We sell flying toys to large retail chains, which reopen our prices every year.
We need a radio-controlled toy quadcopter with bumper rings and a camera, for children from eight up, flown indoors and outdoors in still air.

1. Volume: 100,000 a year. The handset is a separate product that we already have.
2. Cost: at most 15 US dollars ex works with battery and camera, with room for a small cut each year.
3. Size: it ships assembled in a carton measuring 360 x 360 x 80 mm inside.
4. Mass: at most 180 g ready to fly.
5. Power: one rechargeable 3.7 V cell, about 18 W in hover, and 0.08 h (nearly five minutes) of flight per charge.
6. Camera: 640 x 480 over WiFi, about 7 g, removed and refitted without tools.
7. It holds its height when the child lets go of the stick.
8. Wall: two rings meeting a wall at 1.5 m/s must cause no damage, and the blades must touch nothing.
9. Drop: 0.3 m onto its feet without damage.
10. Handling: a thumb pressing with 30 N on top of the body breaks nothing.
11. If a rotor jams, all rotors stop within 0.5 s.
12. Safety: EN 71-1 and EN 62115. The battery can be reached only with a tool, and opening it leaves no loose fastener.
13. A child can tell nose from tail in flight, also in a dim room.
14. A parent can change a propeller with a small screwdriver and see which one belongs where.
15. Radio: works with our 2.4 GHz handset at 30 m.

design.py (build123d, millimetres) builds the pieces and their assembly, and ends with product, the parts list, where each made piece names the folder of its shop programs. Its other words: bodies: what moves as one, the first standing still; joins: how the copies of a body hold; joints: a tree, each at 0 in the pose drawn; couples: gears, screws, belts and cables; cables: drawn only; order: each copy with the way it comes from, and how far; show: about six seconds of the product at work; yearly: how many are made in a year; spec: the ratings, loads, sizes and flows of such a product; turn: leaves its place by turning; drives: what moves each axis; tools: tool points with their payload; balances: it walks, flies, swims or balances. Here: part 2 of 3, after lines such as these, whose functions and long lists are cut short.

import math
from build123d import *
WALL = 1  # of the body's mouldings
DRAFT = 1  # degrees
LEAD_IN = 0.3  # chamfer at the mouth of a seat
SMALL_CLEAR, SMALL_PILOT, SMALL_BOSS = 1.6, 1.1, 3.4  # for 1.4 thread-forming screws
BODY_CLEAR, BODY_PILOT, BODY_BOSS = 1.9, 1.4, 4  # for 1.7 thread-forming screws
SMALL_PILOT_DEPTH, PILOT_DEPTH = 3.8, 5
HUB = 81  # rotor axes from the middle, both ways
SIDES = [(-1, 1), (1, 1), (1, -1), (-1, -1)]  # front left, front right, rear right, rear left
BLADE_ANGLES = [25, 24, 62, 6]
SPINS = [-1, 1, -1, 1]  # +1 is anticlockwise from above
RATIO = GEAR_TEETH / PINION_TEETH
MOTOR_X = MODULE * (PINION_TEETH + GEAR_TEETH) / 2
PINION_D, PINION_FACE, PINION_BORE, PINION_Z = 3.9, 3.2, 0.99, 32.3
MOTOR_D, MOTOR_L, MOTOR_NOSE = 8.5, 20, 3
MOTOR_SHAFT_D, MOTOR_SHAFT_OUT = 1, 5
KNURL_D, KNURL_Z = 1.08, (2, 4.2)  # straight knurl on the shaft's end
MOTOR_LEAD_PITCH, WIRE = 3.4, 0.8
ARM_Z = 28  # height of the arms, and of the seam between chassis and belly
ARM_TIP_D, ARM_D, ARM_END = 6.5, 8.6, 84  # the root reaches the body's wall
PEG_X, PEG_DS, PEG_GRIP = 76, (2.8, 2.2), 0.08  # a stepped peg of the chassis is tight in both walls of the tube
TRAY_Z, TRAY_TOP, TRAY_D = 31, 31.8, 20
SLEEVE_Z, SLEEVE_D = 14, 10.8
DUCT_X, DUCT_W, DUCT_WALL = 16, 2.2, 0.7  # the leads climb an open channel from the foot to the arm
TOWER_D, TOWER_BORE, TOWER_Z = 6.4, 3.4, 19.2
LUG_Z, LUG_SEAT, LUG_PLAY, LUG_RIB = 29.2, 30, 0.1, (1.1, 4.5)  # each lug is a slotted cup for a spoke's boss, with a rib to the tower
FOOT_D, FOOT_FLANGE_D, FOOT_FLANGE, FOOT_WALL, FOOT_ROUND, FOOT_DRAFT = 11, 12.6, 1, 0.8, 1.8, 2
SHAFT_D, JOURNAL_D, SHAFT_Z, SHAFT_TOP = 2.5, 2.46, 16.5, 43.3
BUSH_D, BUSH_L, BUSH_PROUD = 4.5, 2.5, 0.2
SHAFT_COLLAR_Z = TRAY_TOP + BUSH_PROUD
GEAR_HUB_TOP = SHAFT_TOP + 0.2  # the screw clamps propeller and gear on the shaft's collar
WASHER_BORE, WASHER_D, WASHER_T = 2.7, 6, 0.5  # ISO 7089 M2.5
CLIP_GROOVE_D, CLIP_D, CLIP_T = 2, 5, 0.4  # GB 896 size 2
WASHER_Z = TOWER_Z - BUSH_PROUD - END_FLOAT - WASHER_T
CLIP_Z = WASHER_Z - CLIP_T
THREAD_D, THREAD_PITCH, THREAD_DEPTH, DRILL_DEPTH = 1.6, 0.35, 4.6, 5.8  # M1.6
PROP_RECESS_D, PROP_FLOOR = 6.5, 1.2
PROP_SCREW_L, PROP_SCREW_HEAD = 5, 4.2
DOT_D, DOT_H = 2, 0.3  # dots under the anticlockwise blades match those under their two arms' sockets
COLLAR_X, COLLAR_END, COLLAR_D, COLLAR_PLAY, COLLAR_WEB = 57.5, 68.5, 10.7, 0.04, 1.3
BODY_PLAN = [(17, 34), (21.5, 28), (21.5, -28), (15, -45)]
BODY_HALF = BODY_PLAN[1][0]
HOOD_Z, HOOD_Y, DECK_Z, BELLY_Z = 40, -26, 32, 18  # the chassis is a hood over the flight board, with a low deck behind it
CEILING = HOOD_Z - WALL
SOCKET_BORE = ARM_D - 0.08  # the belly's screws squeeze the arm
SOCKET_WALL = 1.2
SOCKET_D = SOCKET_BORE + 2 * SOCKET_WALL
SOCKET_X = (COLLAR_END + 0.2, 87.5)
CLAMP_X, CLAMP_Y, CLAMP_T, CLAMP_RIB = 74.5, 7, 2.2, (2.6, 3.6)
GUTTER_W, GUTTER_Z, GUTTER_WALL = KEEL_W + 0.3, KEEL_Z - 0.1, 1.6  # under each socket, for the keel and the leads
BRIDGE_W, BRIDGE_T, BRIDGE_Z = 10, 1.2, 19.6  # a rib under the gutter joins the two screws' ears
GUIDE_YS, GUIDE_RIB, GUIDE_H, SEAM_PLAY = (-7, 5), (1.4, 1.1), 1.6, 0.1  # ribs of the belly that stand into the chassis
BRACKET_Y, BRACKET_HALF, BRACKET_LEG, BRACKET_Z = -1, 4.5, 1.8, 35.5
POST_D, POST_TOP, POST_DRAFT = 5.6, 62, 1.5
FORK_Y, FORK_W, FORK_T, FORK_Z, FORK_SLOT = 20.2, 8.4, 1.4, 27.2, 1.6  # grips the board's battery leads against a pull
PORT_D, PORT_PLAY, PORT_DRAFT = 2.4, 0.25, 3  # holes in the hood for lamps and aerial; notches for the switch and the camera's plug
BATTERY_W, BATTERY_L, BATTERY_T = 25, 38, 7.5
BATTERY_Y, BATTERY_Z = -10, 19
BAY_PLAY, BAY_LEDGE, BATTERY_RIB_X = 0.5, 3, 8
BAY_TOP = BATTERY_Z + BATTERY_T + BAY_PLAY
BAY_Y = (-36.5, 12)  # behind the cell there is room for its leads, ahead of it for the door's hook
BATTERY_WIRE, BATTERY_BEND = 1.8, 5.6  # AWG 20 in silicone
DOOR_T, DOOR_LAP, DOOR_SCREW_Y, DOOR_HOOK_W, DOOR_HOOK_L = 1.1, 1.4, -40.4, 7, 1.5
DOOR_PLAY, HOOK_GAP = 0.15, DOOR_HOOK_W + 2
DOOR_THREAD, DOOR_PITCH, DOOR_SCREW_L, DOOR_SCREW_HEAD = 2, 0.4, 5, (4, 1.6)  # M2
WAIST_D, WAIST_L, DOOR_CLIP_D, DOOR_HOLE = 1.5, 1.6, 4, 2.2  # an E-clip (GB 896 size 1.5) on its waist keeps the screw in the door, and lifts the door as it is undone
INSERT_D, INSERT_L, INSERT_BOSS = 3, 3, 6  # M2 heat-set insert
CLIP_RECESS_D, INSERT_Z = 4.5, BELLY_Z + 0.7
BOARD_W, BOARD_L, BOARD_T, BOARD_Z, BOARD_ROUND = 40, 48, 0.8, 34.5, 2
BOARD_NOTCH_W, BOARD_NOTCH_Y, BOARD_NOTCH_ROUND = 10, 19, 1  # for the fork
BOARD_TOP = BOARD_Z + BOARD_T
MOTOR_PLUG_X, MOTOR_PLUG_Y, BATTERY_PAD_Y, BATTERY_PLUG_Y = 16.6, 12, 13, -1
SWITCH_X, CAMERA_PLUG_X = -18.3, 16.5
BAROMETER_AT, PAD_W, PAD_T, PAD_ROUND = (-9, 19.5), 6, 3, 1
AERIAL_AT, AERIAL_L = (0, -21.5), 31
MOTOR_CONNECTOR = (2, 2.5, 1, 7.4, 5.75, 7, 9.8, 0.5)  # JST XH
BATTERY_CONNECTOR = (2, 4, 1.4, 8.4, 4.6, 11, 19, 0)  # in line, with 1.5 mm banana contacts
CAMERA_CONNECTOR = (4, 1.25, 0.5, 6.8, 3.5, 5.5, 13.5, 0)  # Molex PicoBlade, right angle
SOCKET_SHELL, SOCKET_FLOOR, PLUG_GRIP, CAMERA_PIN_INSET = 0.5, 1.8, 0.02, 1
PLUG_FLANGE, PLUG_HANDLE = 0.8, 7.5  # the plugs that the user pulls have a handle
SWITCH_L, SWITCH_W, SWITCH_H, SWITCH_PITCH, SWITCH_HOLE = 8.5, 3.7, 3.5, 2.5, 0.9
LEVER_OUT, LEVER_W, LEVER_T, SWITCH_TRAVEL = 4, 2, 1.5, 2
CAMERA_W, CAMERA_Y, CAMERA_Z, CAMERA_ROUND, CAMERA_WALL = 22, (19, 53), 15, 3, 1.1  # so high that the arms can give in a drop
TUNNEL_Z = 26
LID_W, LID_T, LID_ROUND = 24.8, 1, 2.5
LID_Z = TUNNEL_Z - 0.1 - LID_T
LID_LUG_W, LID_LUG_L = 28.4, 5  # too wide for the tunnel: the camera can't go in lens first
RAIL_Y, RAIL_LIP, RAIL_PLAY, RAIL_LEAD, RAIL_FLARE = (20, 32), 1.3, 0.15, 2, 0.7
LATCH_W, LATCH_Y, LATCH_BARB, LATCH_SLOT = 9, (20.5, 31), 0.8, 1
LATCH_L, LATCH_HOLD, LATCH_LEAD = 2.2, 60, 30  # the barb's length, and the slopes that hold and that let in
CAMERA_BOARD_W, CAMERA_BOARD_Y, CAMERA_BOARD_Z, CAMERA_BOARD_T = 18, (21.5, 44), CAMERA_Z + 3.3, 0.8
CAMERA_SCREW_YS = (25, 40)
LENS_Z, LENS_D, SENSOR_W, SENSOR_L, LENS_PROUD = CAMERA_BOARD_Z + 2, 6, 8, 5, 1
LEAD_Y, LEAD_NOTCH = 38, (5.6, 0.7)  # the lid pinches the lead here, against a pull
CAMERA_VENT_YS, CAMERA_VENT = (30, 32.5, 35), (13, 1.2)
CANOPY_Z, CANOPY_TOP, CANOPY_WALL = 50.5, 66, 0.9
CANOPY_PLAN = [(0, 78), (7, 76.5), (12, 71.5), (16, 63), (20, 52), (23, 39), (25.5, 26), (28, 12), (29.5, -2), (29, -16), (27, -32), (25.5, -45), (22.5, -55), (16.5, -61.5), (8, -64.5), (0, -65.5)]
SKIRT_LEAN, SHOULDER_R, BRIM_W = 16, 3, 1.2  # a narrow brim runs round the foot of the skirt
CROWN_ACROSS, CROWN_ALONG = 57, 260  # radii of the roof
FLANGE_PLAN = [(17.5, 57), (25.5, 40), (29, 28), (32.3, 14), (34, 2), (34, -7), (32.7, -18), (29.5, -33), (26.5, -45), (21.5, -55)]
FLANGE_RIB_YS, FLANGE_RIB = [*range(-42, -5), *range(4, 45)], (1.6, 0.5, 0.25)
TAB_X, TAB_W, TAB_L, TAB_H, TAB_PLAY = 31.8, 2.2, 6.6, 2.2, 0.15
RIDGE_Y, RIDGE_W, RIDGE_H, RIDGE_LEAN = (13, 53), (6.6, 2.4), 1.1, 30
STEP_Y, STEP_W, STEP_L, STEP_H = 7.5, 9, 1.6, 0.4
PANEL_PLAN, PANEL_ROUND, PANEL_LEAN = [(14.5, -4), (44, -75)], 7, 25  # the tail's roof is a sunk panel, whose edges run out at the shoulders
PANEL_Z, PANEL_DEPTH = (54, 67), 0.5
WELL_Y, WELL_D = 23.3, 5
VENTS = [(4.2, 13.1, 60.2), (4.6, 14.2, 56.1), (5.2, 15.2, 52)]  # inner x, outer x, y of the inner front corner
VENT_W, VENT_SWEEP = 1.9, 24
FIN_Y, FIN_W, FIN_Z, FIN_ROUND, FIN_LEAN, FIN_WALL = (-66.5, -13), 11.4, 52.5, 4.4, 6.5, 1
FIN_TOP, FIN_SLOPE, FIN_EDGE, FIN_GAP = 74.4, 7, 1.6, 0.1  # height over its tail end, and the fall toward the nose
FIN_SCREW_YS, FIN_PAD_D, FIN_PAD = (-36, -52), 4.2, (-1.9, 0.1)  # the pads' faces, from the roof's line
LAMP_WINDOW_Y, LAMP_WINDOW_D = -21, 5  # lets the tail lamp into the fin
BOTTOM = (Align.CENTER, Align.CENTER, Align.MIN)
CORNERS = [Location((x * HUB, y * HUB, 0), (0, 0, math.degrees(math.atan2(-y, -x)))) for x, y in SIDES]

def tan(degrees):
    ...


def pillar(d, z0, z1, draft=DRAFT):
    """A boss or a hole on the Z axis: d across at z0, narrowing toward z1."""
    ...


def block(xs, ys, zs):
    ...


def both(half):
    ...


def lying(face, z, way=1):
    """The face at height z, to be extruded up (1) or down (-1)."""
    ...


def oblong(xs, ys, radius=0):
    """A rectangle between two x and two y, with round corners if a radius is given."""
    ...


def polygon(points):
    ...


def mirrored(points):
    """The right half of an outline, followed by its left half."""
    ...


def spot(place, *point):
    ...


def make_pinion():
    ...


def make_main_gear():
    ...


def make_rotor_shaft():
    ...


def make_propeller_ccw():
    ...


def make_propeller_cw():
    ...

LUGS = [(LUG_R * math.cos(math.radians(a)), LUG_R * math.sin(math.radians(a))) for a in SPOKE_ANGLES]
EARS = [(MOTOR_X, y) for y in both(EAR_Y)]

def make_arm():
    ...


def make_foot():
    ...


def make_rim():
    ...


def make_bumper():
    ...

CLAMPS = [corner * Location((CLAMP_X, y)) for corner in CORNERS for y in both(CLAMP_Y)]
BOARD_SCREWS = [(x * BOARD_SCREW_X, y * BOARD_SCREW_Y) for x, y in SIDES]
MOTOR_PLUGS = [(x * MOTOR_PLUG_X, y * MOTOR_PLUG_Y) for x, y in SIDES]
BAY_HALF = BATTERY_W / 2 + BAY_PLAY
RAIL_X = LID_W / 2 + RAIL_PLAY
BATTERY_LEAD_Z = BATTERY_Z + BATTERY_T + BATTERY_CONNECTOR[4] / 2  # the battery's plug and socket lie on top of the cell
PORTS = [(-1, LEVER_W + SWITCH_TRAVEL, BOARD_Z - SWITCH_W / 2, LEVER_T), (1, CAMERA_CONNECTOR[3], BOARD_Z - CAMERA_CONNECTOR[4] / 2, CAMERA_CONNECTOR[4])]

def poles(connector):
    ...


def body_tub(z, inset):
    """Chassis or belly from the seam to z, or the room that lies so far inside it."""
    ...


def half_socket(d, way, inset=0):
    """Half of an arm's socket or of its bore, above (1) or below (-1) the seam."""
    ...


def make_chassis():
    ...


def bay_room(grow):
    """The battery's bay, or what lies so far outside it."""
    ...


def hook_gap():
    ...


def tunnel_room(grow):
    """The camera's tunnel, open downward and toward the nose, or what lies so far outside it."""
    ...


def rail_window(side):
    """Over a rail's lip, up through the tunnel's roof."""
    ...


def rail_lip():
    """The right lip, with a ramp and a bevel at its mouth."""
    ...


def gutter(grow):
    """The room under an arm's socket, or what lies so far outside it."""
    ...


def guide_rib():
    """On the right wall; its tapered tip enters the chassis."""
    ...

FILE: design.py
def make_belly():
    floor, nose = BELLY_Z + WALL, BODY_PLAN[0][1]
    with BuildPart() as room:
        add(body_tub(BELLY_Z, WALL))
        add([bay_room(WALL), tunnel_room(WALL)], mode=Mode.SUBTRACT)
    with BuildPart() as belly:
        add(body_tub(BELLY_Z, 0))
        with Locations(*CORNERS):
            add([half_socket(SOCKET_D, -1), gutter(GUTTER_WALL)])
            ears = oblong((CLAMP_X - BODY_BOSS / 2, CLAMP_X + BODY_BOSS / 2), both(CLAMP_Y + BODY_BOSS / 2), BODY_BOSS / 2 - 0.1)
            add(Solid.extrude(lying(ears, ARM_Z), (0, 0, -CLAMP_T)))
            bridge = oblong([CLAMP_X + x for x in both(BRIDGE_T / 2)], both(BRIDGE_W / 2))
            add(Solid.extrude_taper(lying(bridge, ARM_Z - CLAMP_T, -1), (0, 0, BRIDGE_Z - ARM_Z + CLAMP_T), DRAFT))
        with Locations(*[corner * Location((SOCKET_X[0] + DOT_D, 0, GUTTER_Z - GUTTER_WALL)) for corner, spin in zip(CORNERS, SPINS) if spin > 0]):
            add(pillar(DOT_D, 0, -DOT_H, 10))
        add(room.part, mode=Mode.SUBTRACT)
        with Locations(*CORNERS):
            add([half_socket(SOCKET_BORE, -1, SOCKET_WALL), gutter(0)], mode=Mode.SUBTRACT)
        with Locations(*CLAMPS):
            add(pillar(BODY_CLEAR, ARM_Z, ARM_Z - CLAMP_T, 0), mode=Mode.SUBTRACT)
        # four ribs lead into the chassis, and two tongues shut its notches from below
        with Locations(*[(0, y) for y in GUIDE_YS]):
            with PolarLocations(0, 2):
                add(guide_rib())
        for side, width, z, height in PORTS:
            half = width / 2 + PORT_PLAY
            rise = z - height / 2 - PORT_PLAY - ARM_Z
            tongue = oblong((side * (BODY_HALF - WALL), side * BODY_HALF), [BRACKET_Y + y for y in both(half)])
            extrude(lying(tongue, ARM_Z), rise, taper=DRAFT)
        # battery bay: two ledges keep the cell down with room to swell, and three ribs stop it lengthwise
        add([bay_room(0), hook_gap()], mode=Mode.SUBTRACT)
        back, front = (BATTERY_Y + y for y in both(BATTERY_L / 2 + BAY_PLAY))
        for side in (-1, 1):
            add(block((side * (BAY_HALF - BAY_LEDGE), side * (BAY_HALF + WALL)), (back + BAY_LEDGE, front - BAY_LEDGE), (BAY_TOP, BAY_TOP + WALL)))
        for x, ys in (*((x, (front, BAY_Y[1] + WALL / 2)) for x in both(BATTERY_RIB_X)), (0, (BAY_Y[0] - WALL / 2, back))):
            extrude(lying(oblong([x + t for t in both(WALL / 2 + 0.15)], ys), BAY_TOP, -1), BAY_TOP - BELLY_Z, taper=DRAFT)
        # boss for the door screw's insert
        with Locations((0, DOOR_SCREW_Y)):
            add(pillar(INSERT_BOSS, floor, BELLY_Z + PILOT_DEPTH + WALL))
            add(pillar(CLIP_RECESS_D, BELLY_Z, INSERT_Z), mode=Mode.SUBTRACT)
            add(pillar(INSERT_D + 0.04, INSERT_Z, INSERT_Z + INSERT_L), mode=Mode.SUBTRACT)
            add(pillar(DOOR_THREAD + 0.5, INSERT_Z + INSERT_L, BELLY_Z + PILOT_DEPTH), mode=Mode.SUBTRACT)
        # camera tunnel with a flared mouth, and a rail on each side with a window over its lip
        add(tunnel_room(0), mode=Mode.SUBTRACT)
        flare = polygon(mirrored([(RAIL_X, RAIL_Y[1]), (RAIL_X + RAIL_FLARE + 0.2, nose)]))
        extrude(lying(flare, BELLY_Z), TUNNEL_Z - BELLY_Z, taper=DRAFT, mode=Mode.SUBTRACT)
        add([rail_window(side) for side in (-1, 1)], mode=Mode.SUBTRACT)
        add([rail_lip(), rail_lip().mirror(Plane.YZ)])
        # a tongue in the tunnel's roof clicks into the camera's lid
        with BuildSketch(Plane.XY.offset(TUNNEL_Z)):
            add(oblong(both(LATCH_W / 2 + LATCH_SLOT), (LATCH_Y[0], LATCH_Y[1] + LATCH_SLOT)))
            add(oblong(both(LATCH_W / 2), LATCH_Y), mode=Mode.SUBTRACT)
        extrude(amount=WALL, mode=Mode.SUBTRACT)
        tip = LATCH_Y[1]
        with BuildSketch(Plane.YZ):
            crest = [(y, TUNNEL_Z - LATCH_BARB) for y in (tip - LATCH_L + LATCH_BARB / tan(LATCH_HOLD), tip - LATCH_BARB / tan(LATCH_LEAD))]
            Polygon((tip, TUNNEL_Z), (tip - LATCH_L, TUNNEL_Z), *crest, align=None)
        extrude(amount=LATCH_W / 2, both=True)
    return belly.part


def make_battery_door():
    hook_z, front = BELLY_Z + WALL + DOOR_PLAY, BAY_Y[1]
    with BuildPart() as door:
        with BuildSketch(Plane.XY.offset(BELLY_Z)):
            add(oblong(both(BAY_HALF + DOOR_LAP), (BAY_Y[0] - DOOR_LAP, front), 1))
            with Locations((0, DOOR_SCREW_Y + 1.5)):
                SlotCenterToCenter(3, INSERT_BOSS, rotation=90)
        extrude(amount=-DOOR_T)
        add(block(both(DOOR_HOOK_W / 2), (front - DOOR_T, front), (BELLY_Z, hook_z + DOOR_T)))
        add(block(both(DOOR_HOOK_W / 2), (front, front + DOOR_HOOK_L), (hook_z, hook_z + DOOR_T)))
        # the battery lies on two ribs
        for x in both(BATTERY_RIB_X):
            rib = oblong((x - DOOR_T / 2, x + DOOR_T / 2), (BAY_Y[0] + 3, front - 4), 0.4)
            extrude(lying(rib, BELLY_Z), BATTERY_Z - BELLY_Z)
        with Locations((0, DOOR_SCREW_Y, BELLY_Z)):
            Hole(DOOR_HOLE / 2)
    return door.part


# ======================================================================== canopy and fin


def roof_z(y):
    """Height of the canopy's roof on the centre line."""
    return CANOPY_TOP - CROWN_ALONG + math.sqrt(CROWN_ALONG**2 - y**2)


def under_roof(rise):
    """All that lies under the roof, when this is raised by so much."""
    hinge = Axis((0, 0, CANOPY_TOP - CROWN_ALONG), (1, 0, 0))
    crown = [Vector(0, CANOPY_TOP - CROWN_ACROSS) + Vector(0, CROWN_ACROSS + rise).rotate(Axis.Z, angle) for angle in range(-48, 49, 8)]
    with BuildPart() as roof:
        with BuildSketch(Plane.XZ, mode=Mode.PRIVATE) as section:
            with BuildLine():
                Spline(crown)
                Polyline(crown[-1], *((end.X, ARM_Z) for end in (crown[-1], crown[0])), crown[0])
            make_face()
        revolve(section.sketch.rotate(hinge, -22), axis=hinge, revolution_arc=44)
    return roof.part


def canopy_outline(z, inset):
    loop = [Vector(x, y, z) for x, y in mirrored(CANOPY_PLAN)]
    inward = [(after - before).normalized().rotate(Axis.Z, -90) for before, after in zip(loop[-1:] + loop, loop[1:] + loop[:1])]
    steps = [0]
    for a, b in zip(loop, loop[1:] + loop[:1]):
        steps.append(steps[-1] + (b - a).length)
    return Face(Wire([Edge.make_spline([p + n * inset for p, n in zip(loop, inward)], periodic=True, parameters=steps)]))


def sunk_panel(inset):
    """What the panel takes from the roof, outside or so far inside it."""
    with BuildPart() as panel:
        with BuildSketch(Plane((0, 0, PANEL_Z[1]), x_dir=(-1, 0, 0), z_dir=(0, 0, -1))) as outline:
            Polygon(*mirrored(PANEL_PLAN)[::-1], align=None)
            fillet(outline.vertices(), PANEL_ROUND)
            if inset:
                offset(amount=inset / math.cos(math.radians(PANEL_LEAN)))
        extrude(amount=PANEL_Z[1] - PANEL_Z[0], taper=PANEL_LEAN)
        add(under_roof(-inset - PANEL_DEPTH), mode=Mode.SUBTRACT)
    return panel.part


def canopy_body(inset):
    """The canopy's outside, or the room that lies so far inside it."""
    foot = BRIM_W + inset / math.cos(math.radians(SKIRT_LEAN))
    with BuildPart() as body:
        loft([canopy_outline(z, foot + (z - CANOPY_Z) * tan(SKIRT_LEAN)) for z in (CANOPY_Z - abs(inset), CANOPY_TOP + 1)], ruled=True)
        add(under_roof(-inset), mode=Mode.INTERSECT)
        fillet(body.faces().sort_by(Axis.Z)[-1].edges(), SHOULDER_R - inset)
        add(sunk_panel(inset), mode=Mode.SUBTRACT)
    return body.part


def ridge():
    """The ridge along the roof, which runs out toward the nose."""
    with BuildPart() as swell:
        for y, width, height in ((RIDGE_Y[0], RIDGE_W[0], RIDGE_H), (WELL_Y, RIDGE_W[0], RIDGE_H), (RIDGE_Y[1], RIDGE_W[1], 0.15)):
            half, top, depth = width / 2, roof_z(y) + height, 2
            flank = half + (depth - height) * tan(RIDGE_LEAN)
            with BuildSketch(Plane.XZ.offset(-y)) as section:
                Polygon((-flank, top - depth), (flank, top - depth), (flank - depth * tan(RIDGE_LEAN), top), (depth * tan(RIDGE_LEAN) - flank, top), align=None)
                fillet(section.vertices().group_by(Axis.Y)[-1], 0.8)
        loft()
    return swell.part


def make_canopy():
    edge = Edge.make_spline([Vector(x, y) for x, y in FLANGE_PLAN])
    front, back = edge @ 0, edge @ 1
    flange = Face(Wire([edge, *Wire.make_polygon([back, (0, back.Y), (0, front.Y), front], close=False).edges()]))
    with BuildPart() as canopy:
        add(canopy_body(0))
        add(ridge())
        with Locations((0, STEP_Y, roof_z(STEP_Y) - 0.6)):
            add(Solid.extrude_taper(oblong(both(STEP_W / 2 + 0.4), both(STEP_L / 2 + 0.4), 0.9), (0, 0, 0.6 + STEP_H), 30))
        # the brim widens into a flange on each side
        with BuildSketch(Plane.XY.offset(CANOPY_Z)):
            for face in (canopy_outline(0, 0), flange, flange.mirror(Plane.YZ)):
                add(lying(face, 0))
        extrude(amount=CANOPY_WALL)
        add(canopy_body(CANOPY_WALL), mode=Mode.SUBTRACT)
        # screw well
        with Locations((0, WELL_Y)):
            add(pillar(WELL_D + 2 * WALL, roof_z(WELL_Y) - 0.5, POST_TOP))
            add(pillar(WELL_D, CANOPY_TOP + RIDGE_H, POST_TOP + WALL), mode=Mode.SUBTRACT)
            add(pillar(BODY_CLEAR, POST_TOP, CANOPY_TOP, 0), mode=Mode.SUBTRACT)
        # pads for the fin's screws
        for y in FIN_SCREW_YS:
            with Locations((0, y, roof_z(y))):
                add(pillar(FIN_PAD_D, *FIN_PAD, 0))
                add(pillar(SMALL_CLEAR, *FIN_PAD, 0), mode=Mode.SUBTRACT)
        # vents, the lamp's window and the two side slots
        with BuildSketch(Plane.XY.offset(CANOPY_Z)):
            for inner, outer, y in VENTS:
                fall = (outer - inner) * tan(VENT_SWEEP)
                Polygon((inner, y), (inner + 0.2, y - VENT_W), (outer, y - VENT_W - fall), (outer - 0.4, y - fall), align=None)
            mirror(about=Plane.YZ)
        extrude(amount=CANOPY_TOP - CANOPY_Z, mode=Mode.SUBTRACT)
        with Locations((0, LAMP_WINDOW_Y)):
            add(pillar(LAMP_WINDOW_D, CANOPY_TOP, POST_TOP), mode=Mode.SUBTRACT)
        with BuildSketch(Plane.XY.offset(CANOPY_Z)):
            with Locations(*[(x, BRACKET_Y) for x in both(TAB_X)]):
                SlotOverall(TAB_L + 2 * TAB_PLAY, TAB_W + 2 * TAB_PLAY, rotation=90)
        extrude(amount=CANOPY_WALL, mode=Mode.SUBTRACT)
        # fine ribs along the flanges' edges
        rib_xs = [edge.intersect(Plane.XZ.offset(-y))[0].X - FLANGE_RIB[0] / 2 - 0.3 for y in FLANGE_RIB_YS]
        with Locations(*[(side * x, y, CANOPY_Z + CANOPY_WALL) for x, y in zip(rib_xs, FLANGE_RIB_YS) for side in (-1, 1)]):
            Box(*FLANGE_RIB, align=BOTTOM)
    return canopy.part


def fin_body(inset):
    """The fin's outside, or the room that lies so far inside it."""
    top = Plane((0, FIN_Y[0], FIN_TOP - inset), z_dir=(0, tan(FIN_SLOPE), 1))
    with BuildPart() as body:
        outline = oblong(both(FIN_W / 2 - inset), (FIN_Y[0] + inset, FIN_Y[1] - inset), FIN_ROUND - inset)
        extrude(lying(outline, FIN_Z), FIN_TOP + 1 - FIN_Z, taper=FIN_LEAN)
        split(bisect_by=top, keep=Keep.BOTTOM)
        fillet(body.faces().sort_by(Axis.Z)[-1].edges(), FIN_EDGE - inset)
    return body.part


def make_fin():
    with BuildPart() as room:
        add(fin_body(FIN_WALL))
        # two bosses take the screws
        for y in FIN_SCREW_YS:
            with Locations((0, y)):
                add(pillar(SMALL_BOSS, FIN_TOP, roof_z(y) + FIN_PAD[1]), mode=Mode.SUBTRACT)
    with BuildPart() as fin:
        add(fin_body(0))
        add(room.part, mode=Mode.SUBTRACT)
        with Locations((0, 0, FIN_GAP)):
            add(canopy_body(0), mode=Mode.SUBTRACT)
        for y in FIN_SCREW_YS:
            with Locations((0, y, roof_z(y) + FIN_PAD[1])):
                add(pillar(SMALL_PILOT, 0, SMALL_PILOT_DEPTH, 0), mode=Mode.SUBTRACT)
    return fin.part


# ======================================================================== camera

CAMERA_SCREWS = [(x, y) for x, y in zip(both(CAMERA_BOARD_W / 2 - 3.5)[::-1], CAMERA_SCREW_YS)]
CAMERA_SEAT_Z = CAMERA_BOARD_Z - CAMERA_WALL


def camera_tub(inset):
    with BuildPart() as tub:
        outline = oblong(both(CAMERA_W / 2 - inset), (CAMERA_Y[0] + inset, CAMERA_Y[1] - inset), CAMERA_ROUND - inset)
        extrude(lying(outline, LID_Z, -1), LID_Z - CAMERA_Z - inset, taper=DRAFT)
        fillet(tub.faces().sort_by(Axis.Z)[0].edges(), 1.5 - inset)
    return tub.part


def lens_notch(play):
    """The notch in the case's front wall: round under the lens, and flaring up to the lid."""
    r = LENS_D / 2 + play
    with BuildPart() as notch:
        with BuildSketch(Plane.XZ.offset(-CAMERA_Y[1])):
            with Locations((0, LENS_Z)):
                Circle(r)
            Polygon((-r, LENS_Z), (r, LENS_Z), (r + 0.2, LID_Z), (-r - 0.2, LID_Z), align=None)
        extrude(amount=CAMERA_WALL + 0.3)
    return notch.part


def lead_notch():
    return block((CAMERA_W / 2 - 2 * CAMERA_WALL, CAMERA_W / 2), [LEAD_Y + y for y in both(LEAD_NOTCH[0] / 2)], (LID_Z - LEAD_NOTCH[1], LID_Z))


def make_camera_case():
    with BuildPart() as case:
        add(camera_tub(0))
        add(camera_tub(CAMERA_WALL), mode=Mode.SUBTRACT)
        with Locations(*CAMERA_SCREWS):
            add(pillar(SMALL_BOSS + 2, CAMERA_Z, CAMERA_BOARD_Z))
            add(pillar(SMALL_BOSS + 2 - 2 * CAMERA_WALL, CAMERA_Z, CAMERA_SEAT_Z), mode=Mode.SUBTRACT)
            add(pillar(SMALL_CLEAR, CAMERA_Z, CAMERA_BOARD_Z, 0), mode=Mode.SUBTRACT)
        add(lens_notch(0.15), mode=Mode.SUBTRACT)
        add(lead_notch(), mode=Mode.SUBTRACT)
        with BuildSketch(Plane.XY.offset(CAMERA_Z)):
            with Locations(*[(0, y) for y in CAMERA_VENT_YS]):
                SlotOverall(*CAMERA_VENT)
        extrude(amount=CAMERA_WALL, mode=Mode.SUBTRACT)
    return case.part


def make_camera_lid():
    with BuildPart() as lid:
        # a tab closes the notch over the lens
        add(lens_notch(0.05))
        add(block(both(LENS_D), CAMERA_Y, (0, LENS_Z + 1.6)), mode=Mode.SUBTRACT)
        with Locations(Location((0, CAMERA_Y[1], LENS_Z), (90, 0, 0))):
            Cylinder(LENS_D / 2 + 0.15, 4, mode=Mode.SUBTRACT)
        # its edges stand out over the case and slide in the belly's rails, led by a bevel; the lugs at the lens end are a grip and a key
        with BuildSketch(Plane.XY.offset(LID_Z)):
            add(oblong(both(LID_W / 2), CAMERA_Y, LID_ROUND))
            add(oblong(both(LID_LUG_W / 2), (CAMERA_Y[1] - LID_LUG_L, CAMERA_Y[1]), 1))
        extrude(amount=LID_T)
        chamfer(lid.edges().group_by(Axis.Z)[-1], LEAD_IN)
        with Locations(*CAMERA_SCREWS):
            add(pillar(SMALL_BOSS, LID_Z, CAMERA_BOARD_Z + CAMERA_BOARD_T))
            add(pillar(SMALL_PILOT, CAMERA_BOARD_Z, LID_Z - 0.5, 0), mode=Mode.SUBTRACT)
        add(block(both(LATCH_W / 2 + 0.3), (LATCH_Y[1] - LATCH_L + 0.05, LATCH_Y[1] + 0.5), (LID_Z, TUNNEL_Z)), mode=Mode.SUBTRACT)
    return lid.part


def make_camera_board():
    top = CAMERA_BOARD_Z + CAMERA_BOARD_T
    with BuildPart() as board:
        extrude(lying(oblong(both(CAMERA_BOARD_W / 2), CAMERA_BOARD_Y, 1), CAMERA_BOARD_Z), CAMERA_BOARD_T)
        add(block((-8, 1), (CAMERA_SCREW_YS[0], CAMERA_SCREW_YS[1] - 3), (top, top + 1.8)))  # WiFi shield can
        with Locations((0, CAMERA_BOARD_Y[1] + SENSOR_L / 2, LENS_Z)):
            Box(SENSOR_W, SENSOR_L, SENSOR_W)
        with Locations(*CAMERA_SCREWS):
            Hole(SMALL_CLEAR / 2, top)
    return board.part


def make_camera_lens():
    front = CAMERA_Y[1] + LENS_PROUD
    with BuildPart() as lens:
        with BuildSketch(Plane.XY.offset(LENS_Z)):
            back = CAMERA_BOARD_Y[1] + SENSOR_L
            Polygon((0, back), (LENS_D / 2, back), (LENS_D / 2, front), (LENS_D / 2 - 0.6, front), (1, front - 0.8), (0, front - 0.6), align=None)
        revolve(axis=Axis((0, 0, LENS_Z), (0, 1, 0)))
    return lens.part


# ======================================================================== flight board and bought parts


SWITCH_PINS = (-SWITCH_PITCH, 0, SWITCH_PITCH)
SWITCH_AT = Plane((SWITCH_X, BRACKET_Y, BOARD_Z), x_dir=(0, 1, 0), z_dir=(0, 0, -1)).location
MOTOR_SOCKETS_AT = [Plane((x, y, BOARD_Z), x_dir=(0, -x, 0), z_dir=(0, 0, -1)).location for x, y in MOTOR_PLUGS]
BATTERY_SOCKET_AT = Plane((0, BATTERY_PLUG_Y, BATTERY_LEAD_Z), x_dir=(1, 0, 0), z_dir=(0, -1, 0)).location
CAMERA_SOCKET_AT = Plane((CAMERA_PLUG_X - CAMERA_PIN_INSET, BRACKET_Y, BOARD_Z - CAMERA_CONNECTOR[4] / 2), x_dir=(0, -1, 0), z_dir=(1, 0, 0)).location


def make_flight_board():
    pins = [(spot(place, x, 0)[:2], MOTOR_CONNECTOR[2]) for place in MOTOR_SOCKETS_AT for x in poles(MOTOR_CONNECTOR)]
    pins += [((x, BATTERY_PAD_Y), BATTERY_CONNECTOR[2]) for x in poles(BATTERY_CONNECTOR)]
    pins += [((CAMERA_PLUG_X, BRACKET_Y + y), CAMERA_CONNECTOR[2]) for y in poles(CAMERA_CONNECTOR)]
    pins += [((SWITCH_X, BRACKET_Y + y), SWITCH_HOLE) for y in SWITCH_PINS]
    with BuildPart() as board:
        with BuildSketch():
            RectangleRounded(BOARD_W, BOARD_L, BOARD_ROUND)
            add(oblong(both(BOARD_NOTCH_W / 2), (BOARD_NOTCH_Y, BOARD_L), BOARD_NOTCH_ROUND), mode=Mode.SUBTRACT)
            with Locations(*BOARD_SCREWS):
                Circle(BODY_CLEAR / 2, mode=Mode.SUBTRACT)
            for at, d in [*pins, (AERIAL_AT, WIRE)]:
                with Locations(tuple(at)):
                    Circle(d / 2, mode=Mode.SUBTRACT)
        extrude(amount=BOARD_T)
    return board.part


def make_barometer_pad():
    """Open-cell foam, stuck to the hood by its upper face; its bare lower face lies softly on the barometer's lid."""
    with BuildPart() as pad:
        extrude(oblong(both(PAD_W / 2), both(PAD_W / 2), PAD_ROUND), PAD_T)
    return pad.part


def socket(connector, tail_at=None):
    """A shrouded socket that opens toward +Z, with a keyway in one wall. tail_at: where its middle solder tail would start."""
    _, _, hole, width, depth, height, _, off = connector
    with BuildPart() as header:
        with Locations((0, -off)):
            Box(width, depth, height, align=BOTTOM)
        with Locations((0, -off, SOCKET_FLOOR)):
            Box(width - 2 * SOCKET_SHELL, depth - 2 * SOCKET_SHELL, height, align=BOTTOM, mode=Mode.SUBTRACT)
            with Locations((0, depth / 2, 0)):
                Box(1.2, 2 * SOCKET_SHELL, height, align=BOTTOM, mode=Mode.SUBTRACT)
        if tail_at:
            with Locations(*[Location((x, 0, 0)) * tail_at for x in poles(connector)]):
                add(pillar(hole - 0.15, 0, -BOARD_T - 1, 0))
    return header.part


def plug(connector, handle):
    """The housing that mates with the socket, drawn as mated, with its key and its handle or flange."""
    _, _, _, width, depth, _, reach, off = connector
    with BuildPart() as housing:
        with Locations((0, -off, SOCKET_FLOOR)):
            Box(width - 2 * SOCKET_SHELL + PLUG_GRIP, depth - 2 * SOCKET_SHELL, reach - SOCKET_FLOOR, align=BOTTOM)
            with Locations((0, (depth - SOCKET_SHELL) / 2, 0)):
                Box(1, SOCKET_SHELL, reach - SOCKET_FLOOR, align=BOTTOM)
        with Locations((0, -off, reach - handle)):
            Box(width, depth - 2 * SOCKET_SHELL, handle, align=BOTTOM)
    return housing.part


def make_motor_socket():
    return socket(MOTOR_CONNECTOR, Location())


def make_motor_plug():
    return plug(MOTOR_CONNECTOR, PLUG_FLANGE)


def make_battery_socket():
    return socket(BATTERY_CONNECTOR)


def make_battery_plug():
    return plug(BATTERY_CONNECTOR, PLUG_HANDLE)


def make_camera_socket():
    return socket(CAMERA_CONNECTOR, Location((0, -CAMERA_CONNECTOR[4] / 2, CAMERA_PIN_INSET), (-90, 0, 0)))


def make_camera_plug():
    return plug(CAMERA_CONNECTOR, PLUG_HANDLE)


def make_switch_body():
    with BuildPart() as body:
        with Locations(Location((0, 0, SWITCH_W / 2), (90, 0, 0))):
            Box(SWITCH_L - 0.4, SWITCH_W - 0.4, SWITCH_H)  # base
            with Locations((0, 0, 0.4)):
                Box(SWITCH_L, SWITCH_W, SWITCH_H - 0.8)  # steel frame folded round it
            with Locations((0, 0, SWITCH_H / 2)):
                Box(LEVER_W + SWITCH_TRAVEL + 0.2, LEVER_T + 0.2, 2, mode=Mode.SUBTRACT)
        with Locations(*[(x, 0, -1.2) for x in SWITCH_PINS]):
            Box(0.6, 0.4, 4)
    return body.part


def make_switch_lever():
    with BuildPart() as lever:
        with Locations(Location((-SWITCH_TRAVEL / 2, 0, SWITCH_W / 2), (90, 0, 0))):
            with Locations((0, 0, SWITCH_H / 2 - 0.95)):
                Box(LEVER_W, LEVER_T, LEVER_OUT + 0.95, align=BOTTOM)
    return lever.part


def make_battery():
    with BuildPart() as pack:
        Box(BATTERY_W, BATTERY_L, BATTERY_T, align=BOTTOM)
        fillet(pack.edges().filter_by(Axis.Y), 2)
        chamfer(pack.faces().filter_by(Axis.Y).edges(), 0.4)
    return pack.part


def make_motor_can():
    with BuildPart() as can:
        add(pillar(MOTOR_D, 0, -MOTOR_L, 0))
        fillet(can.edges().group_by(Axis.Z)[-1], 0.4)
        add(pillar(MOTOR_NOSE, 0, 0.5, 0))
        add(pillar(MOTOR_D - 1, -MOTOR_L, 0.4 - MOTOR_L, 0), mode=Mode.SUBTRACT)  # the end cap lies inside the rim
        add(pillar(MOTOR_SHAFT_D + 0.06, 0.5, 2 - MOTOR_L, 0), mode=Mode.SUBTRACT)
    return can.part


def make_motor_shaft():
    with BuildPart() as shaft:
        add(pillar(MOTOR_SHAFT_D, MOTOR_SHAFT_OUT, 3 - MOTOR_L, 0))
        chamfer(shaft.edges().group_by(Axis.Z)[-1], 0.1)
        with BuildSketch(Plane.XY.offset(KNURL_Z[0])):
            with PolarLocations(KNURL_D / 2 - 0.1, 8):
                RegularPolygon(0.1, 4)
        extrude(amount=KNURL_Z[1] - KNURL_Z[0])
    return shaft.part


def make_bush():
    with BuildPart() as bush:
        Cylinder(BUSH_D / 2, BUSH_L, align=BOTTOM)
        Hole(SHAFT_D / 2)
        chamfer(bush.edges().filter_by(GeomType.CIRCLE), 0.2)
    return bush.part


def make_thrust_washer():
    with BuildPart() as washer:
        Cylinder(WASHER_D / 2, WASHER_T, align=BOTTOM)
        Hole(WASHER_BORE / 2)
    return washer.part


def make_e_clip(groove_d, d):
    with BuildPart() as clip:
        with BuildSketch():
            Circle(d / 2)
            Circle(groove_d / 2, mode=Mode.SUBTRACT)
            Rectangle(d, 0.85 * groove_d, align=(Align.MIN, Align.CENTER), mode=Mode.SUBTRACT)
        extrude(amount=CLIP_T)
    return clip.part


def pan_screw(profile, head_h, recess):
    """A screw from its half section, with a cross recess."""
    with BuildPart() as screw:
        with BuildSketch(Plane.XZ):
            Polygon(*profile, align=None)
        revolve(axis=Axis.Z)
        with Locations((0, 0, head_h)):
            Box(recess, recess / 4, head_h, mode=Mode.SUBTRACT)
            Box(recess / 4, recess, head_h, mode=Mode.SUBTRACT)
    return screw.part


def make_tapping_screw(d, length):
    head_r, head_h = 0.95 * d, 0.83 * d
    return pan_screw([(0, -length), (0.15, -length), (d / 2, 0.8 * d - length), (d / 2, 0), (head_r, 0), (head_r, 0.58 * head_h), (0.7 * head_r, head_h), (0, head_h)], head_h, d)


def make_door_screw():
    r, waist, (head_d, head_h) = DOOR_THREAD / 2, WAIST_D / 2, DOOR_SCREW_HEAD
    shank = [(0, -DOOR_SCREW_L), (r - 0.25, -DOOR_SCREW_L), (r, 0.25 - DOOR_SCREW_L), (r, -WAIST_L), (waist, -WAIST_L), (waist, 0)]
    return pan_screw([*shank, (head_d / 2, 0), (head_d / 2, 0.45 * head_h), (0.3 * head_d, head_h), (0, head_h)], head_h, DOOR_THREAD)


def make_door_insert():
    with BuildPart() as insert:
        add(pillar(INSERT_D, 0, -INSERT_L, 0))
        Hole(DOOR_THREAD / 2)
    return insert.part


def make_propeller_screw():
    r, flange, head_h = THREAD_D / 2, PROP_SCREW_HEAD / 2, 1.5
    return pan_screw([(0, -PROP_SCREW_L), (r - 0.2, -PROP_SCREW_L), (r, 0.2 - PROP_SCREW_L), (r, 0), (flange, 0), (flange, 0.4), (1.5, 0.5), (1.4, 1.1), (0.9, head_h), (0, head_h)], head_h, THREAD_D)


# ======================================================================== assembly

UPSIDE_DOWN = Rotation(180, 0, 0)
ROTORS = [Location((x * HUB, y * HUB, 0), (0, 0, angle)) for (x, y), angle in zip(SIDES, BLADE_ANGLES)]
MOTORS = [corner * Location((MOTOR_X, 0)) for corner in CORNERS]
PINIONS = [motor * Rotation(0, 0, -RATIO * (angle - corner.orientation.Z)) for motor, corner, angle in zip(MOTORS, CORNERS, BLADE_ANGLES)]


def up(z):
    return Location((0, 0, z))


if __name__ == "__main__":
    arm, foot, rim, bumper, bush = make_arm(), make_foot(), make_rim(), make_bumper(), make_bush()
    motor_can, motor_shaft, pinion, gear, shaft = make_motor_can(), make_motor_shaft(), make_pinion(), make_main_gear(), make_rotor_shaft()
    washer, clip, propeller_screw = make_thrust_washer(), make_e_clip(CLIP_GROOVE_D, CLIP_D), make_propeller_screw()
    propeller_cw, propeller_ccw = make_propeller_cw(), make_propeller_ccw()
    motor_socket, motor_plug = make_motor_socket(), make_motor_plug()
    short_screw, long_screw = make_tapping_screw(1.4, 4), make_tapping_screw(1.4, 5)
    body_screw, belly_screw = make_tapping_screw(1.7, 5), make_tapping_screw(1.7, 6)
    assembly = Compound(children=[
        Location() * make_chassis(),  # Chassis-1
        Location() * make_belly(),  # Belly-1
        *[place * up(ARM_Z - CLAMP_T) * UPSIDE_DOWN * belly_screw for place in CLAMPS],  # Belly screw
        Location() * make_battery_door(),  # Battery door-1
        Location((0, DOOR_SCREW_Y, BELLY_Z - DOOR_T)) * UPSIDE_DOWN * make_door_screw(),  # Door screw-1
        Location((0, DOOR_SCREW_Y, BELLY_Z - DOOR_T + WAIST_L - CLIP_T)) * make_e_clip(WAIST_D, DOOR_CLIP_D),  # Door clip-1
        Location((0, DOOR_SCREW_Y, INSERT_Z)) * UPSIDE_DOWN * make_door_insert(),  # Door insert-1
        Location((0, BATTERY_Y, BATTERY_Z)) * make_battery(),  # Battery-1
        Location() * make_canopy(),  # Canopy-1
        Location((0, WELL_Y, POST_TOP + WALL)) * body_screw,  # Canopy screw-1
        Location() * make_fin(),  # Fin-1
        *[Location((0, y, roof_z(y) + FIN_PAD[0])) * UPSIDE_DOWN * long_screw for y in FIN_SCREW_YS],  # Fin screw
        up(BOARD_Z) * make_flight_board(),  # Flight board-1
        *[Location((x, y, BOARD_Z)) * UPSIDE_DOWN * body_screw for x, y in BOARD_SCREWS],  # Board screw
        Location((*BAROMETER_AT, CEILING - PAD_T)) * make_barometer_pad(),  # Barometer pad-1
        SWITCH_AT * make_switch_body(),  # Power switch-1
        SWITCH_AT * make_switch_lever(),  # Switch lever-1
        *[place * motor_socket for place in MOTOR_SOCKETS_AT],  # Motor socket
        *[place * motor_plug for place in MOTOR_SOCKETS_AT],  # Motor plug
        BATTERY_SOCKET_AT * make_battery_socket(),  # Battery socket-1
        BATTERY_SOCKET_AT * make_battery_plug(),  # Battery plug-1
        CAMERA_SOCKET_AT * make_camera_socket(),  # Camera socket-1
        CAMERA_SOCKET_AT * make_camera_plug(),  # Camera plug-1
        Location() * make_camera_case(),  # Camera case-1
        Location() * make_camera_lid(),  # Camera lid-1
        Location() * make_camera_board(),  # Camera board-1
        Location() * make_camera_lens(),  # Camera lens-1
        *[Location((x, y, CAMERA_SEAT_Z)) * UPSIDE_DOWN * long_screw for x, y in CAMERA_SCREWS],  # Camera screw
        *[corner * arm for corner in CORNERS],  # Arm
        *[corner * foot for corner in CORNERS],  # Foot
        *[corner * Location((x, y, SLEEVE_Z - FOOT_FLANGE)) * UPSIDE_DOWN * short_screw for corner in CORNERS for x, y in EARS],  # Foot screw
        *[corner * rim for corner in CORNERS],  # Rim
        *[corner * Location((x, y, LUG_Z)) * UPSIDE_DOWN * short_screw for corner in CORNERS for x, y in LUGS],  # Spoke screw
        *[corner * bumper for corner in CORNERS[:2]],  # Blue bumper
        *[corner * bumper for corner in CORNERS[2:]],  # Black bumper

        *[corner * up(SHAFT_COLLAR_Z - BUSH_L) * bush for corner in CORNERS],  # Upper bush
        *[corner * up(TOWER_Z - BUSH_PROUD) * bush for corner in CORNERS],  # Lower bush
        *[place * up(TRAY_Z) * motor_can for place in MOTORS],  # Motor
        *[place * up(TRAY_Z) * motor_shaft for place in PINIONS],  # Motor shaft
        *[place * up(PINION_Z) * pinion for place in PINIONS],  # Pinion
        *[place * gear for place in ROTORS],  # Main gear
        *[place * shaft for place in ROTORS],  # Rotor shaft
        *[corner * up(WASHER_Z) * washer for corner in CORNERS],  # Thrust washer
        *[corner * up(CLIP_Z) * clip for corner in CORNERS],  # E-clip
        *[place * propeller_cw for place, spin in zip(ROTORS, SPINS) if spin < 0],  # Propeller CW
        *[place * propeller_ccw for place, spin in zip(ROTORS, SPINS) if spin > 0],  # Propeller CCW
        *[place * up(GEAR_HUB_TOP + PROP_FLOOR) * propeller_screw for place in ROTORS],  # Propeller screw
    ])


# ======================================================================== wiring


def on_frame(place, point, direction):
    """A cable's point and heading, given in the coordinates of a place."""
    heading = Vector(spot(place, *direction)) - place.position
    return ["frame", spot(place, *point), list(heading.normalized())]


def motor_lead(k, pin):
    """From the motor's end cap round inside the foot, up the duct, along the keel and the gutter, and up into its plug."""
    corner, (x, y), here = CORNERS[k], SIDES[k], Location()
    plug_x, plug_y, plug_z = spot(MOTOR_SOCKETS_AT[k], pin, -MOTOR_CONNECTOR[7], MOTOR_CONNECTOR[6])
    inner = 1 if abs(plug_y) < MOTOR_PLUG_Y else -1
    side = inner * x * y
    lane, bend, loop = side * WIRE / 2, (DUCT_X - MOTOR_X) / 2, 3.5
    end_cap = TRAY_Z - MOTOR_L + 0.4
    tip_z, root_z = (ARM_Z - d / 2 - WIRE for d in (ARM_TIP_D, ARM_D))
    return [
        on_frame(corner, (MOTOR_X, side * MOTOR_LEAD_PITCH / 2, end_cap), (0, 0, -1)),
        on_frame(corner, (MOTOR_X + bend, side * 1.1, end_cap - 1.2 * bend), (1, -0.25 * side, 0)),
        on_frame(corner, (DUCT_X, lane, end_cap), (0, 0, 1)),
        on_frame(corner, (DUCT_X, lane, tip_z - loop), (0, 0, 1)),
        on_frame(corner, (DUCT_X + loop, lane, tip_z), (1, 0, 0)),
        on_frame(corner, (COLLAR_X, lane, root_z), (1, 0, 0)),
        on_frame(corner, (PEG_X, lane, GUTTER_Z + WIRE), (1, 0, 0)),
        on_frame(corner, (SOCKET_X[1] - 2, lane, GUTTER_Z + WIRE), (1, 0, 0)),
        on_frame(here, (plug_x + x * (0.7 + 0.6 * inner), plug_y + y * loop, plug_z - loop - 0.3 * inner), (-0.3 * x, -y, -0.1)),
        on_frame(here, (plug_x, plug_y, plug_z), (0, 0, 1)),
    ]


def supply_lead(x):
    """From the board through the fork, and in a loop back to the socket: long enough to bring the socket out of the bay."""
    side, r, z = math.copysign(1, x), BATTERY_BEND, BATTERY_LEAD_Z
    turn_y = FORK_Y + FORK_T
    return [
        ["frame", [x, BATTERY_PAD_Y, BOARD_Z], [0, 0, -1]],
        ["frame", [x, BATTERY_PAD_Y + r, z], [0, 1, 0]],
        ["frame", [x, turn_y, z], [0, 1, 0]],
        ["frame", [x + side * r, turn_y + r, z], [side, 0, 0]],
        ["frame", [x + side * 2 * r, turn_y, z], [0, -1, 0]],
        ["frame", [x + side * r, (turn_y + BATTERY_PLUG_Y) / 2, z], [-side, -1, 0]],
        ["frame", [x, BATTERY_PLUG_Y, z], [0, -1, 0]],
    ]


def battery_lead(x):
    """From the cell's tail end up and forward to its plug."""
    side, back = math.copysign(1, x), BATTERY_Y - BATTERY_L / 2
    start_x, start_z = side * (BAY_HALF - BAY_LEDGE), BATTERY_Z + 2
    return [
        ["frame", [start_x, back, start_z], [0, -1, 0]],
        ["frame", [(start_x + x) / 2, back - BATTERY_BEND, (start_z + BATTERY_LEAD_Z) / 2], [-side, 0, 1]],
        ["frame", [x, back, BATTERY_LEAD_Z], [0, 1, 0]],
        ["frame", [x, BATTERY_PLUG_Y - BATTERY_CONNECTOR[6], BATTERY_LEAD_Z], [0, 1, 0]],
    ]


def camera_lead(y):
    """From the camera's board out of its right side, under the arm, and in a loop between the rings to the plug."""
    plug_x, _, plug_z = spot(CAMERA_SOCKET_AT, 0, 0, CAMERA_CONNECTOR[6])
    notch_z = LID_Z - LEAD_NOTCH[1] / 2
    return [
        ["frame", [4, LEAD_Y - y, CAMERA_BOARD_Z + CAMERA_BOARD_T], [0, 0, 1]],
        ["frame", [CAMERA_W / 2 - CAMERA_WALL - 0.5, LEAD_Y - y, notch_z], [1, 0, 0]],
        ["frame", [CAMERA_W / 2 + 2, LEAD_Y - y, notch_z], [1, 0, 0]],
        ["frame", [23 - 0.5 * y, 34 - 0.9 * y, 19.5], [1, -0.9, -0.4]],
        ["frame", [32 - 0.7 * y, 23 - 0.7 * y, 18.5], [1, -1.1, 0.2]],
        ["frame", [46 - 1.2 * y, 8.5 - 0.2 * y, 26], [0.1, -0.9, 0.8]],
        ["frame", [38 - 0.3 * y, y, 32], [-1, -0.3, 0.2]],
        ["frame", [plug_x, BRACKET_Y + y, plug_z], [-1, 0, 0]],
    ]


AERIAL = [
    ["frame", [*AERIAL_AT, BOARD_TOP], [0, 0, 1]],
    ["frame", [*AERIAL_AT, HOOD_Z + 2], [0, 0, 1]],
    ["frame", [0, AERIAL_AT[1] - 8, CANOPY_Z + 1], [0, -1, 0.4]],
    ["frame", [0, AERIAL_AT[1] - AERIAL_L + 12, CANOPY_Z + 3], [0, -1, 0]],
]
LEAD_COLOURS = {1: ("red", "blue"), -1: ("white", "black")}  # plus and minus, by the rotor's direction; the motor turns the other way

# ======================================================================== product

NUMBERS = (1, 2, 3, 4)
PROPELLERS = ["Propeller CW-1", "Propeller CCW-1", "Propeller CW-2", "Propeller CCW-2"]
BUMPERS = ["Blue bumper-1", "Blue bumper-2", "Black bumper-1", "Black bumper-2"]
ABOVE, BELOW = [0, 0, 1], [0, 0, -1]
MOTOR = "coreless motor 8.5 x 20, shaft 1 with knurled end, 3.7 V, 53000 rpm"
SWITCH = "slide switch SPDT, 8.5 x 3.7, 2 mm travel, lever 4, right angle"
CAMERA = "WiFi camera board 640 x 480 with lens and 4-wire lead, 3.7 V 0.25 A"
BUSH = {"bought": "sintered bronze bush 2.5 x 4.5 x 2.5", "material": "sintered bronze SINT-A50, oil-soaked", "finish": "bronze", "grams": 0.18}


def made(folder, material, finish):
    return {"folder": folder, "material": material, "finish": finish}


def nylon_part(name, grams):
    return {"bought": name, "material": "PA66, tinned brass contacts", "finish": "white plastic", "grams": grams}


def copies(name, first, last):
    return [f"{name}-{n}" for n in range(first, last + 1)]


def put(names, way=None, travel=20):
    return {"put": names, "from": way, "travel": travel} if way else {"put": names}


def arm_steps(n):
    """One arm with its drive, built aside."""
    outward = [SIDES[n - 1][0] / math.sqrt(2), SIDES[n - 1][1] / math.sqrt(2), 0]
    return [
        {"group": f"motor {n}", "steps": [put([f"Motor-{n}", f"Motor shaft-{n}"]), put([f"Pinion-{n}"], ABOVE, 8)]},
        {"group": f"spindle {n}", "steps": [put([f"Rotor shaft-{n}"]), put([f"Main gear-{n}"], ABOVE, 14)]},
        {"group": f"arm {n}", "steps": [
            put([f"Arm-{n}"]),
            put([f"Upper bush-{n}"], ABOVE, 8),
            put([f"Lower bush-{n}"], BELOW, 10),
            put([f"@motor {n}"], BELOW, 26),
            put([f"Foot-{n}"], BELOW, 8),
            put(copies("Foot screw", 2 * n - 1, 2 * n), BELOW, 16),
            put([f"@spindle {n}"], ABOVE, 22),
            put([f"Thrust washer-{n}"], BELOW, 18),
            put([f"E-clip-{n}"], outward, 16),
        ]},
    ]


product = {
    "name": "Toy camera quadcopter with bumper rings",
    "yearly": 100000,
    "balances": True,
    "pieces": {
        "Chassis": made("chassis", "ABS", "black plastic"),
        "Belly": made("belly", "ABS", "black plastic"),
        "Battery door": made("battery_door", "ABS", "black plastic"),
        "Canopy": made("canopy", "PP", "#8f9094 plastic"),
        "Fin": made("fin", "PC", "#1a6ee8 plastic"),
        "Arm": made("arm", "PA6", "black plastic"),
        "Foot": made("foot", "PP", "black plastic"),
        "Rim": made("rim", "PP-GF30", "black plastic"),
        "Blue bumper": made("bumper", "foam", "#1565f0 foam"),
        "Black bumper": made("bumper", "foam", "#262628 foam"),
        "Propeller CW": made("propeller_cw", "PP", "black plastic"),
        "Propeller CCW": made("propeller_ccw", "PP", "black plastic"),
        "Main gear": made("main_gear", "PA6", "white plastic"),
        "Pinion": made("pinion", "acetal (POM)", "#b8b4a4 plastic"),
        "Rotor shaft": {**made("rotor_shaft", "stainless steel 304", "stainless steel"),
                        "threads": [{"male": False, "d": THREAD_D, "pitch": THREAD_PITCH, "from": [0, 0, SHAFT_TOP], "to": [0, 0, SHAFT_TOP - THREAD_DEPTH]}]},
        "Camera case": made("camera_case", "ABS", "black plastic"),
        "Camera lid": made("camera_lid", "ABS", "black plastic"),
        "Flight board": made("flight_board", "FR4", "green"),
        "Barometer pad": made("barometer_pad", "foam", "dark grey foam"),
        "Motor": {"bought": MOTOR, "material": "steel, nickel plated", "finish": "nickel", "grams": 5.67},
        "Motor shaft": {"bought": MOTOR, "material": "stainless steel", "finish": "steel", "grams": 0.18},
        "Upper bush": BUSH,
        "Lower bush": BUSH,
        "Thrust washer": {"bought": "ISO7089 M2.5"},
        "E-clip": {"bought": "E-clip GB 896 size 2, 5 x 0.4", "material": "spring steel", "finish": "blackened steel", "grams": 0.04},
        "Battery": {"bought": "lithium polymer pouch cell 752535, 3.7 V, 500 mAh, 25C, with protection board and thermistor", "material": "foil pouch, lithium polymer", "finish": "silver foil", "grams": 13.5},
        "Camera board": {"bought": CAMERA, "material": "FR4", "finish": "green", "grams": 2.6},
        "Camera lens": {"bought": CAMERA, "material": "PC and glass", "finish": "black plastic", "grams": 0.3},
        "Power switch": {"bought": SWITCH, "material": "zinc steel", "finish": "zinc steel", "grams": 0.24},
        "Switch lever": {"bought": SWITCH, "material": "pom", "finish": "black plastic", "grams": 0.04},
        "Motor socket": nylon_part("header JST B2B-XH-A, 2 poles, 3 A", 0.25),
        "Motor plug": nylon_part("crimp plug JST XHP-2, 2 poles, 3 A", 0.15),
        "Battery socket": nylon_part("keyed in-line battery socket, 2 poles, 1.5 mm banana contacts, 15 A", 0.5),
        "Battery plug": nylon_part("keyed in-line battery plug, 2 poles, 1.5 mm banana contacts, 15 A", 0.5),
        "Camera socket": nylon_part("header Molex PicoBlade 53048-0410, 4 poles, 1 A", 0.1),
        "Camera plug": nylon_part("plug for PicoBlade header, with moulded handle, 4 poles, 1 A", 0.2),
        "Door screw": {"bought": "captive pan-head screw M2 x 5, waisted shank, cross recess", "material": "steel", "finish": "nickel", "grams": 0.2,
                       "threads": [{"male": True, "d": DOOR_THREAD, "pitch": DOOR_PITCH, "from": [0, 0, -WAIST_L], "to": [0, 0, -DOOR_SCREW_L]}]},
        "Door clip": {"bought": "E-clip GB 896 size 1.5, 4 x 0.4", "material": "spring steel", "finish": "blackened steel", "grams": 0.03},
        "Door insert": {"bought": "INSERT M2x3"},
        "Propeller screw": {"bought": "washer-head screw M1.6 x 5, cross recess, with locking patch", "material": "steel", "finish": "nickel", "grams": 0.15,
                            "threads": [{"male": True, "d": THREAD_D, "pitch": THREAD_PITCH, "from": [0, 0, 0], "to": [0, 0, -PROP_SCREW_L]}]},
        "Belly screw": {"bought": "TAPPING 1.7x6"},
        **{name: {"bought": "TAPPING 1.7x5"} for name in ("Board screw", "Canopy screw")},
        **{name: {"bought": "TAPPING 1.4x4"} for name in ("Foot screw", "Spoke screw")},
        **{name: {"bought": "TAPPING 1.4x5"} for name in ("Fin screw", "Camera screw")},
    },
    "bodies": {
        "frame": ["Chassis-1"],
        **{f"rotor {n}": [f"Rotor shaft-{n}", f"Main gear-{n}", PROPELLERS[n - 1], f"Propeller screw-{n}", f"E-clip-{n}", f"Thrust washer-{n}"] for n in NUMBERS},
        **{f"armature {n}": [f"Motor shaft-{n}", f"Pinion-{n}"] for n in NUMBERS},
        "lever": ["Switch lever-1"],
    },
    # The arms are pressed onto the chassis's pegs, and the belly's screws then clamp them.
    # The bumpers are stretched into the rims' channels and have no join of their own
    "joins": [
        # Bushes and motors sit in crush ribs, pinions and gears on knurls.
        *[[f"{name}-{n}", f"Arm-{n}", "press"] for name in ("Upper bush", "Lower bush", "Motor") for n in NUMBERS],
        *[[f"Pinion-{n}", f"Motor shaft-{n}", "press"] for n in NUMBERS],
        *[[f"Main gear-{n}", f"Rotor shaft-{n}", "press"] for n in NUMBERS],
        *[[f"E-clip-{n}", f"Rotor shaft-{n}", "snap"] for n in NUMBERS],
        *[[f"Arm-{n}", "Chassis-1", "press"] for n in NUMBERS],
        *[[f"Rim-{n}", f"Arm-{n}", "snap"] for n in NUMBERS],
        ["Door clip-1", "Door screw-1", "snap"],
        ["Door insert-1", "Belly-1", "press"],
        *[[name, "Flight board-1", "solder"] for name in (*copies("Motor socket", 1, 4), "Camera socket-1", "Power switch-1")],
        # The plugs hold by their contacts and detents, and pull out by hand
        *[[f"Motor plug-{n}", f"Motor socket-{n}", "press"] for n in NUMBERS],
        ["Battery plug-1", "Battery socket-1", "press"],
        ["Camera plug-1", "Camera socket-1", "press"],
        ["Battery socket-1", "Battery-1", "rests"],
        ["Barometer pad-1", "Chassis-1", "glue"],
        ["Camera lens-1", "Camera board-1", "glue"],  # screwed into its holder and glued in focus by the camera's maker
        ["Camera lid-1", "Belly-1", "snap"],
    ],
    "joints": [
        *[{"name": f"rotor {n}", "type": "hinge", "on": "frame", "moves": f"rotor {n}", "at": spot(ROTORS[n - 1], 0, 0, TRAY_Z), "axis": ABOVE} for n in NUMBERS],
        *[{"name": f"motor {n}", "type": "hinge", "on": "frame", "moves": f"armature {n}", "at": spot(MOTORS[n - 1], 0, 0, TRAY_Z), "axis": ABOVE} for n in NUMBERS],
        {"name": "power", "type": "slide", "on": "frame", "moves": "lever", "at": spot(SWITCH_AT, 0, 0, SWITCH_W / 2), "axis": [0, 1, 0], "range": [0, SWITCH_TRAVEL]},
    ],
    "couples": [{"follows": f"motor {n}", "drive": f"rotor {n}", "ratio": -RATIO, "between": [f"Pinion-{n}", f"Main gear-{n}"]} for n in NUMBERS],
    # At 0.67 mN m per ampere and 0.37 ohm, through 6:1 at 90%: 7 mN m at 2.15 A and 3.2 V, which turns the propeller at 5800 rpm for 0.59 N of lift.
    # That leaves room for the sag of cell, plug and leads (0.07 ohm): lift is 2.7 N on a charged cell and 2.2 N at half charge, for a weight of 1.6 N.
    # The controller reads each motor's current on a shunt and holds it to 3 A, the peak; after 0.3 s at that it stops all four.
    "drives": [{"joint": f"rotor {n}", "by": [f"Motor-{n}", f"Motor shaft-{n}"], "rated": 0.007, "peak": 0.01, "speed": 35000} for n in NUMBERS],
    "tools": [{"on": "Belly-1", "at": [0, sum(RAIL_Y) / 2, LID_Z], "payload_kg": 0.007}],
    # Rails. VBAT: the cell, 3.7 V, 4.9 A in hover, 10 A at full power and 12.3 A at most, by a 15 A plug and two AWG 20 leads to J1.
    #              The cell's protection board opens on a short circuit.
    #        VSW: VBAT behind the power switch, 0.3 A, for the regulator, the camera and the tail lamp.
    #        +3V0: regulator U5, 40 mA, for controller U1, gyro U2, barometer U3, radio U4 and the nose lamp.
    # Motors 1 to 4: VBAT and low-side MOSFETs Q1 to Q4 (20 A) with flyback diodes and shunts R16 to R19, by two leads and 3 A plugs to J2 to J5.
    # Camera: VSW, ground and two serial lines on J6. The sensors sit on the board; the radio's wire aerial ends free.
    # No brakes, encoders or stop button: with the switch off, pull-downs hold all four gates low.
    "cables": [
        *[{"d": WIRE, "finish": f"{colour} plastic", "through": motor_lead(k, pin)} for k, spin in enumerate(SPINS) for pin, colour in zip(poles(MOTOR_CONNECTOR), LEAD_COLOURS[spin])],
        *[{"d": BATTERY_WIRE, "finish": f"{colour} silicone", "through": lead(x)} for lead in (supply_lead, battery_lead) for x, colour in zip(poles(BATTERY_CONNECTOR), ("red", "black"))],
        *[{"d": WIRE, "finish": f"{colour} plastic", "through": camera_lead(y)} for y, colour in zip(poles(CAMERA_CONNECTOR), ("blue", "white", "red", "black"))],
        {"d": WIRE, "finish": "black plastic", "through": AERIAL},
    ],
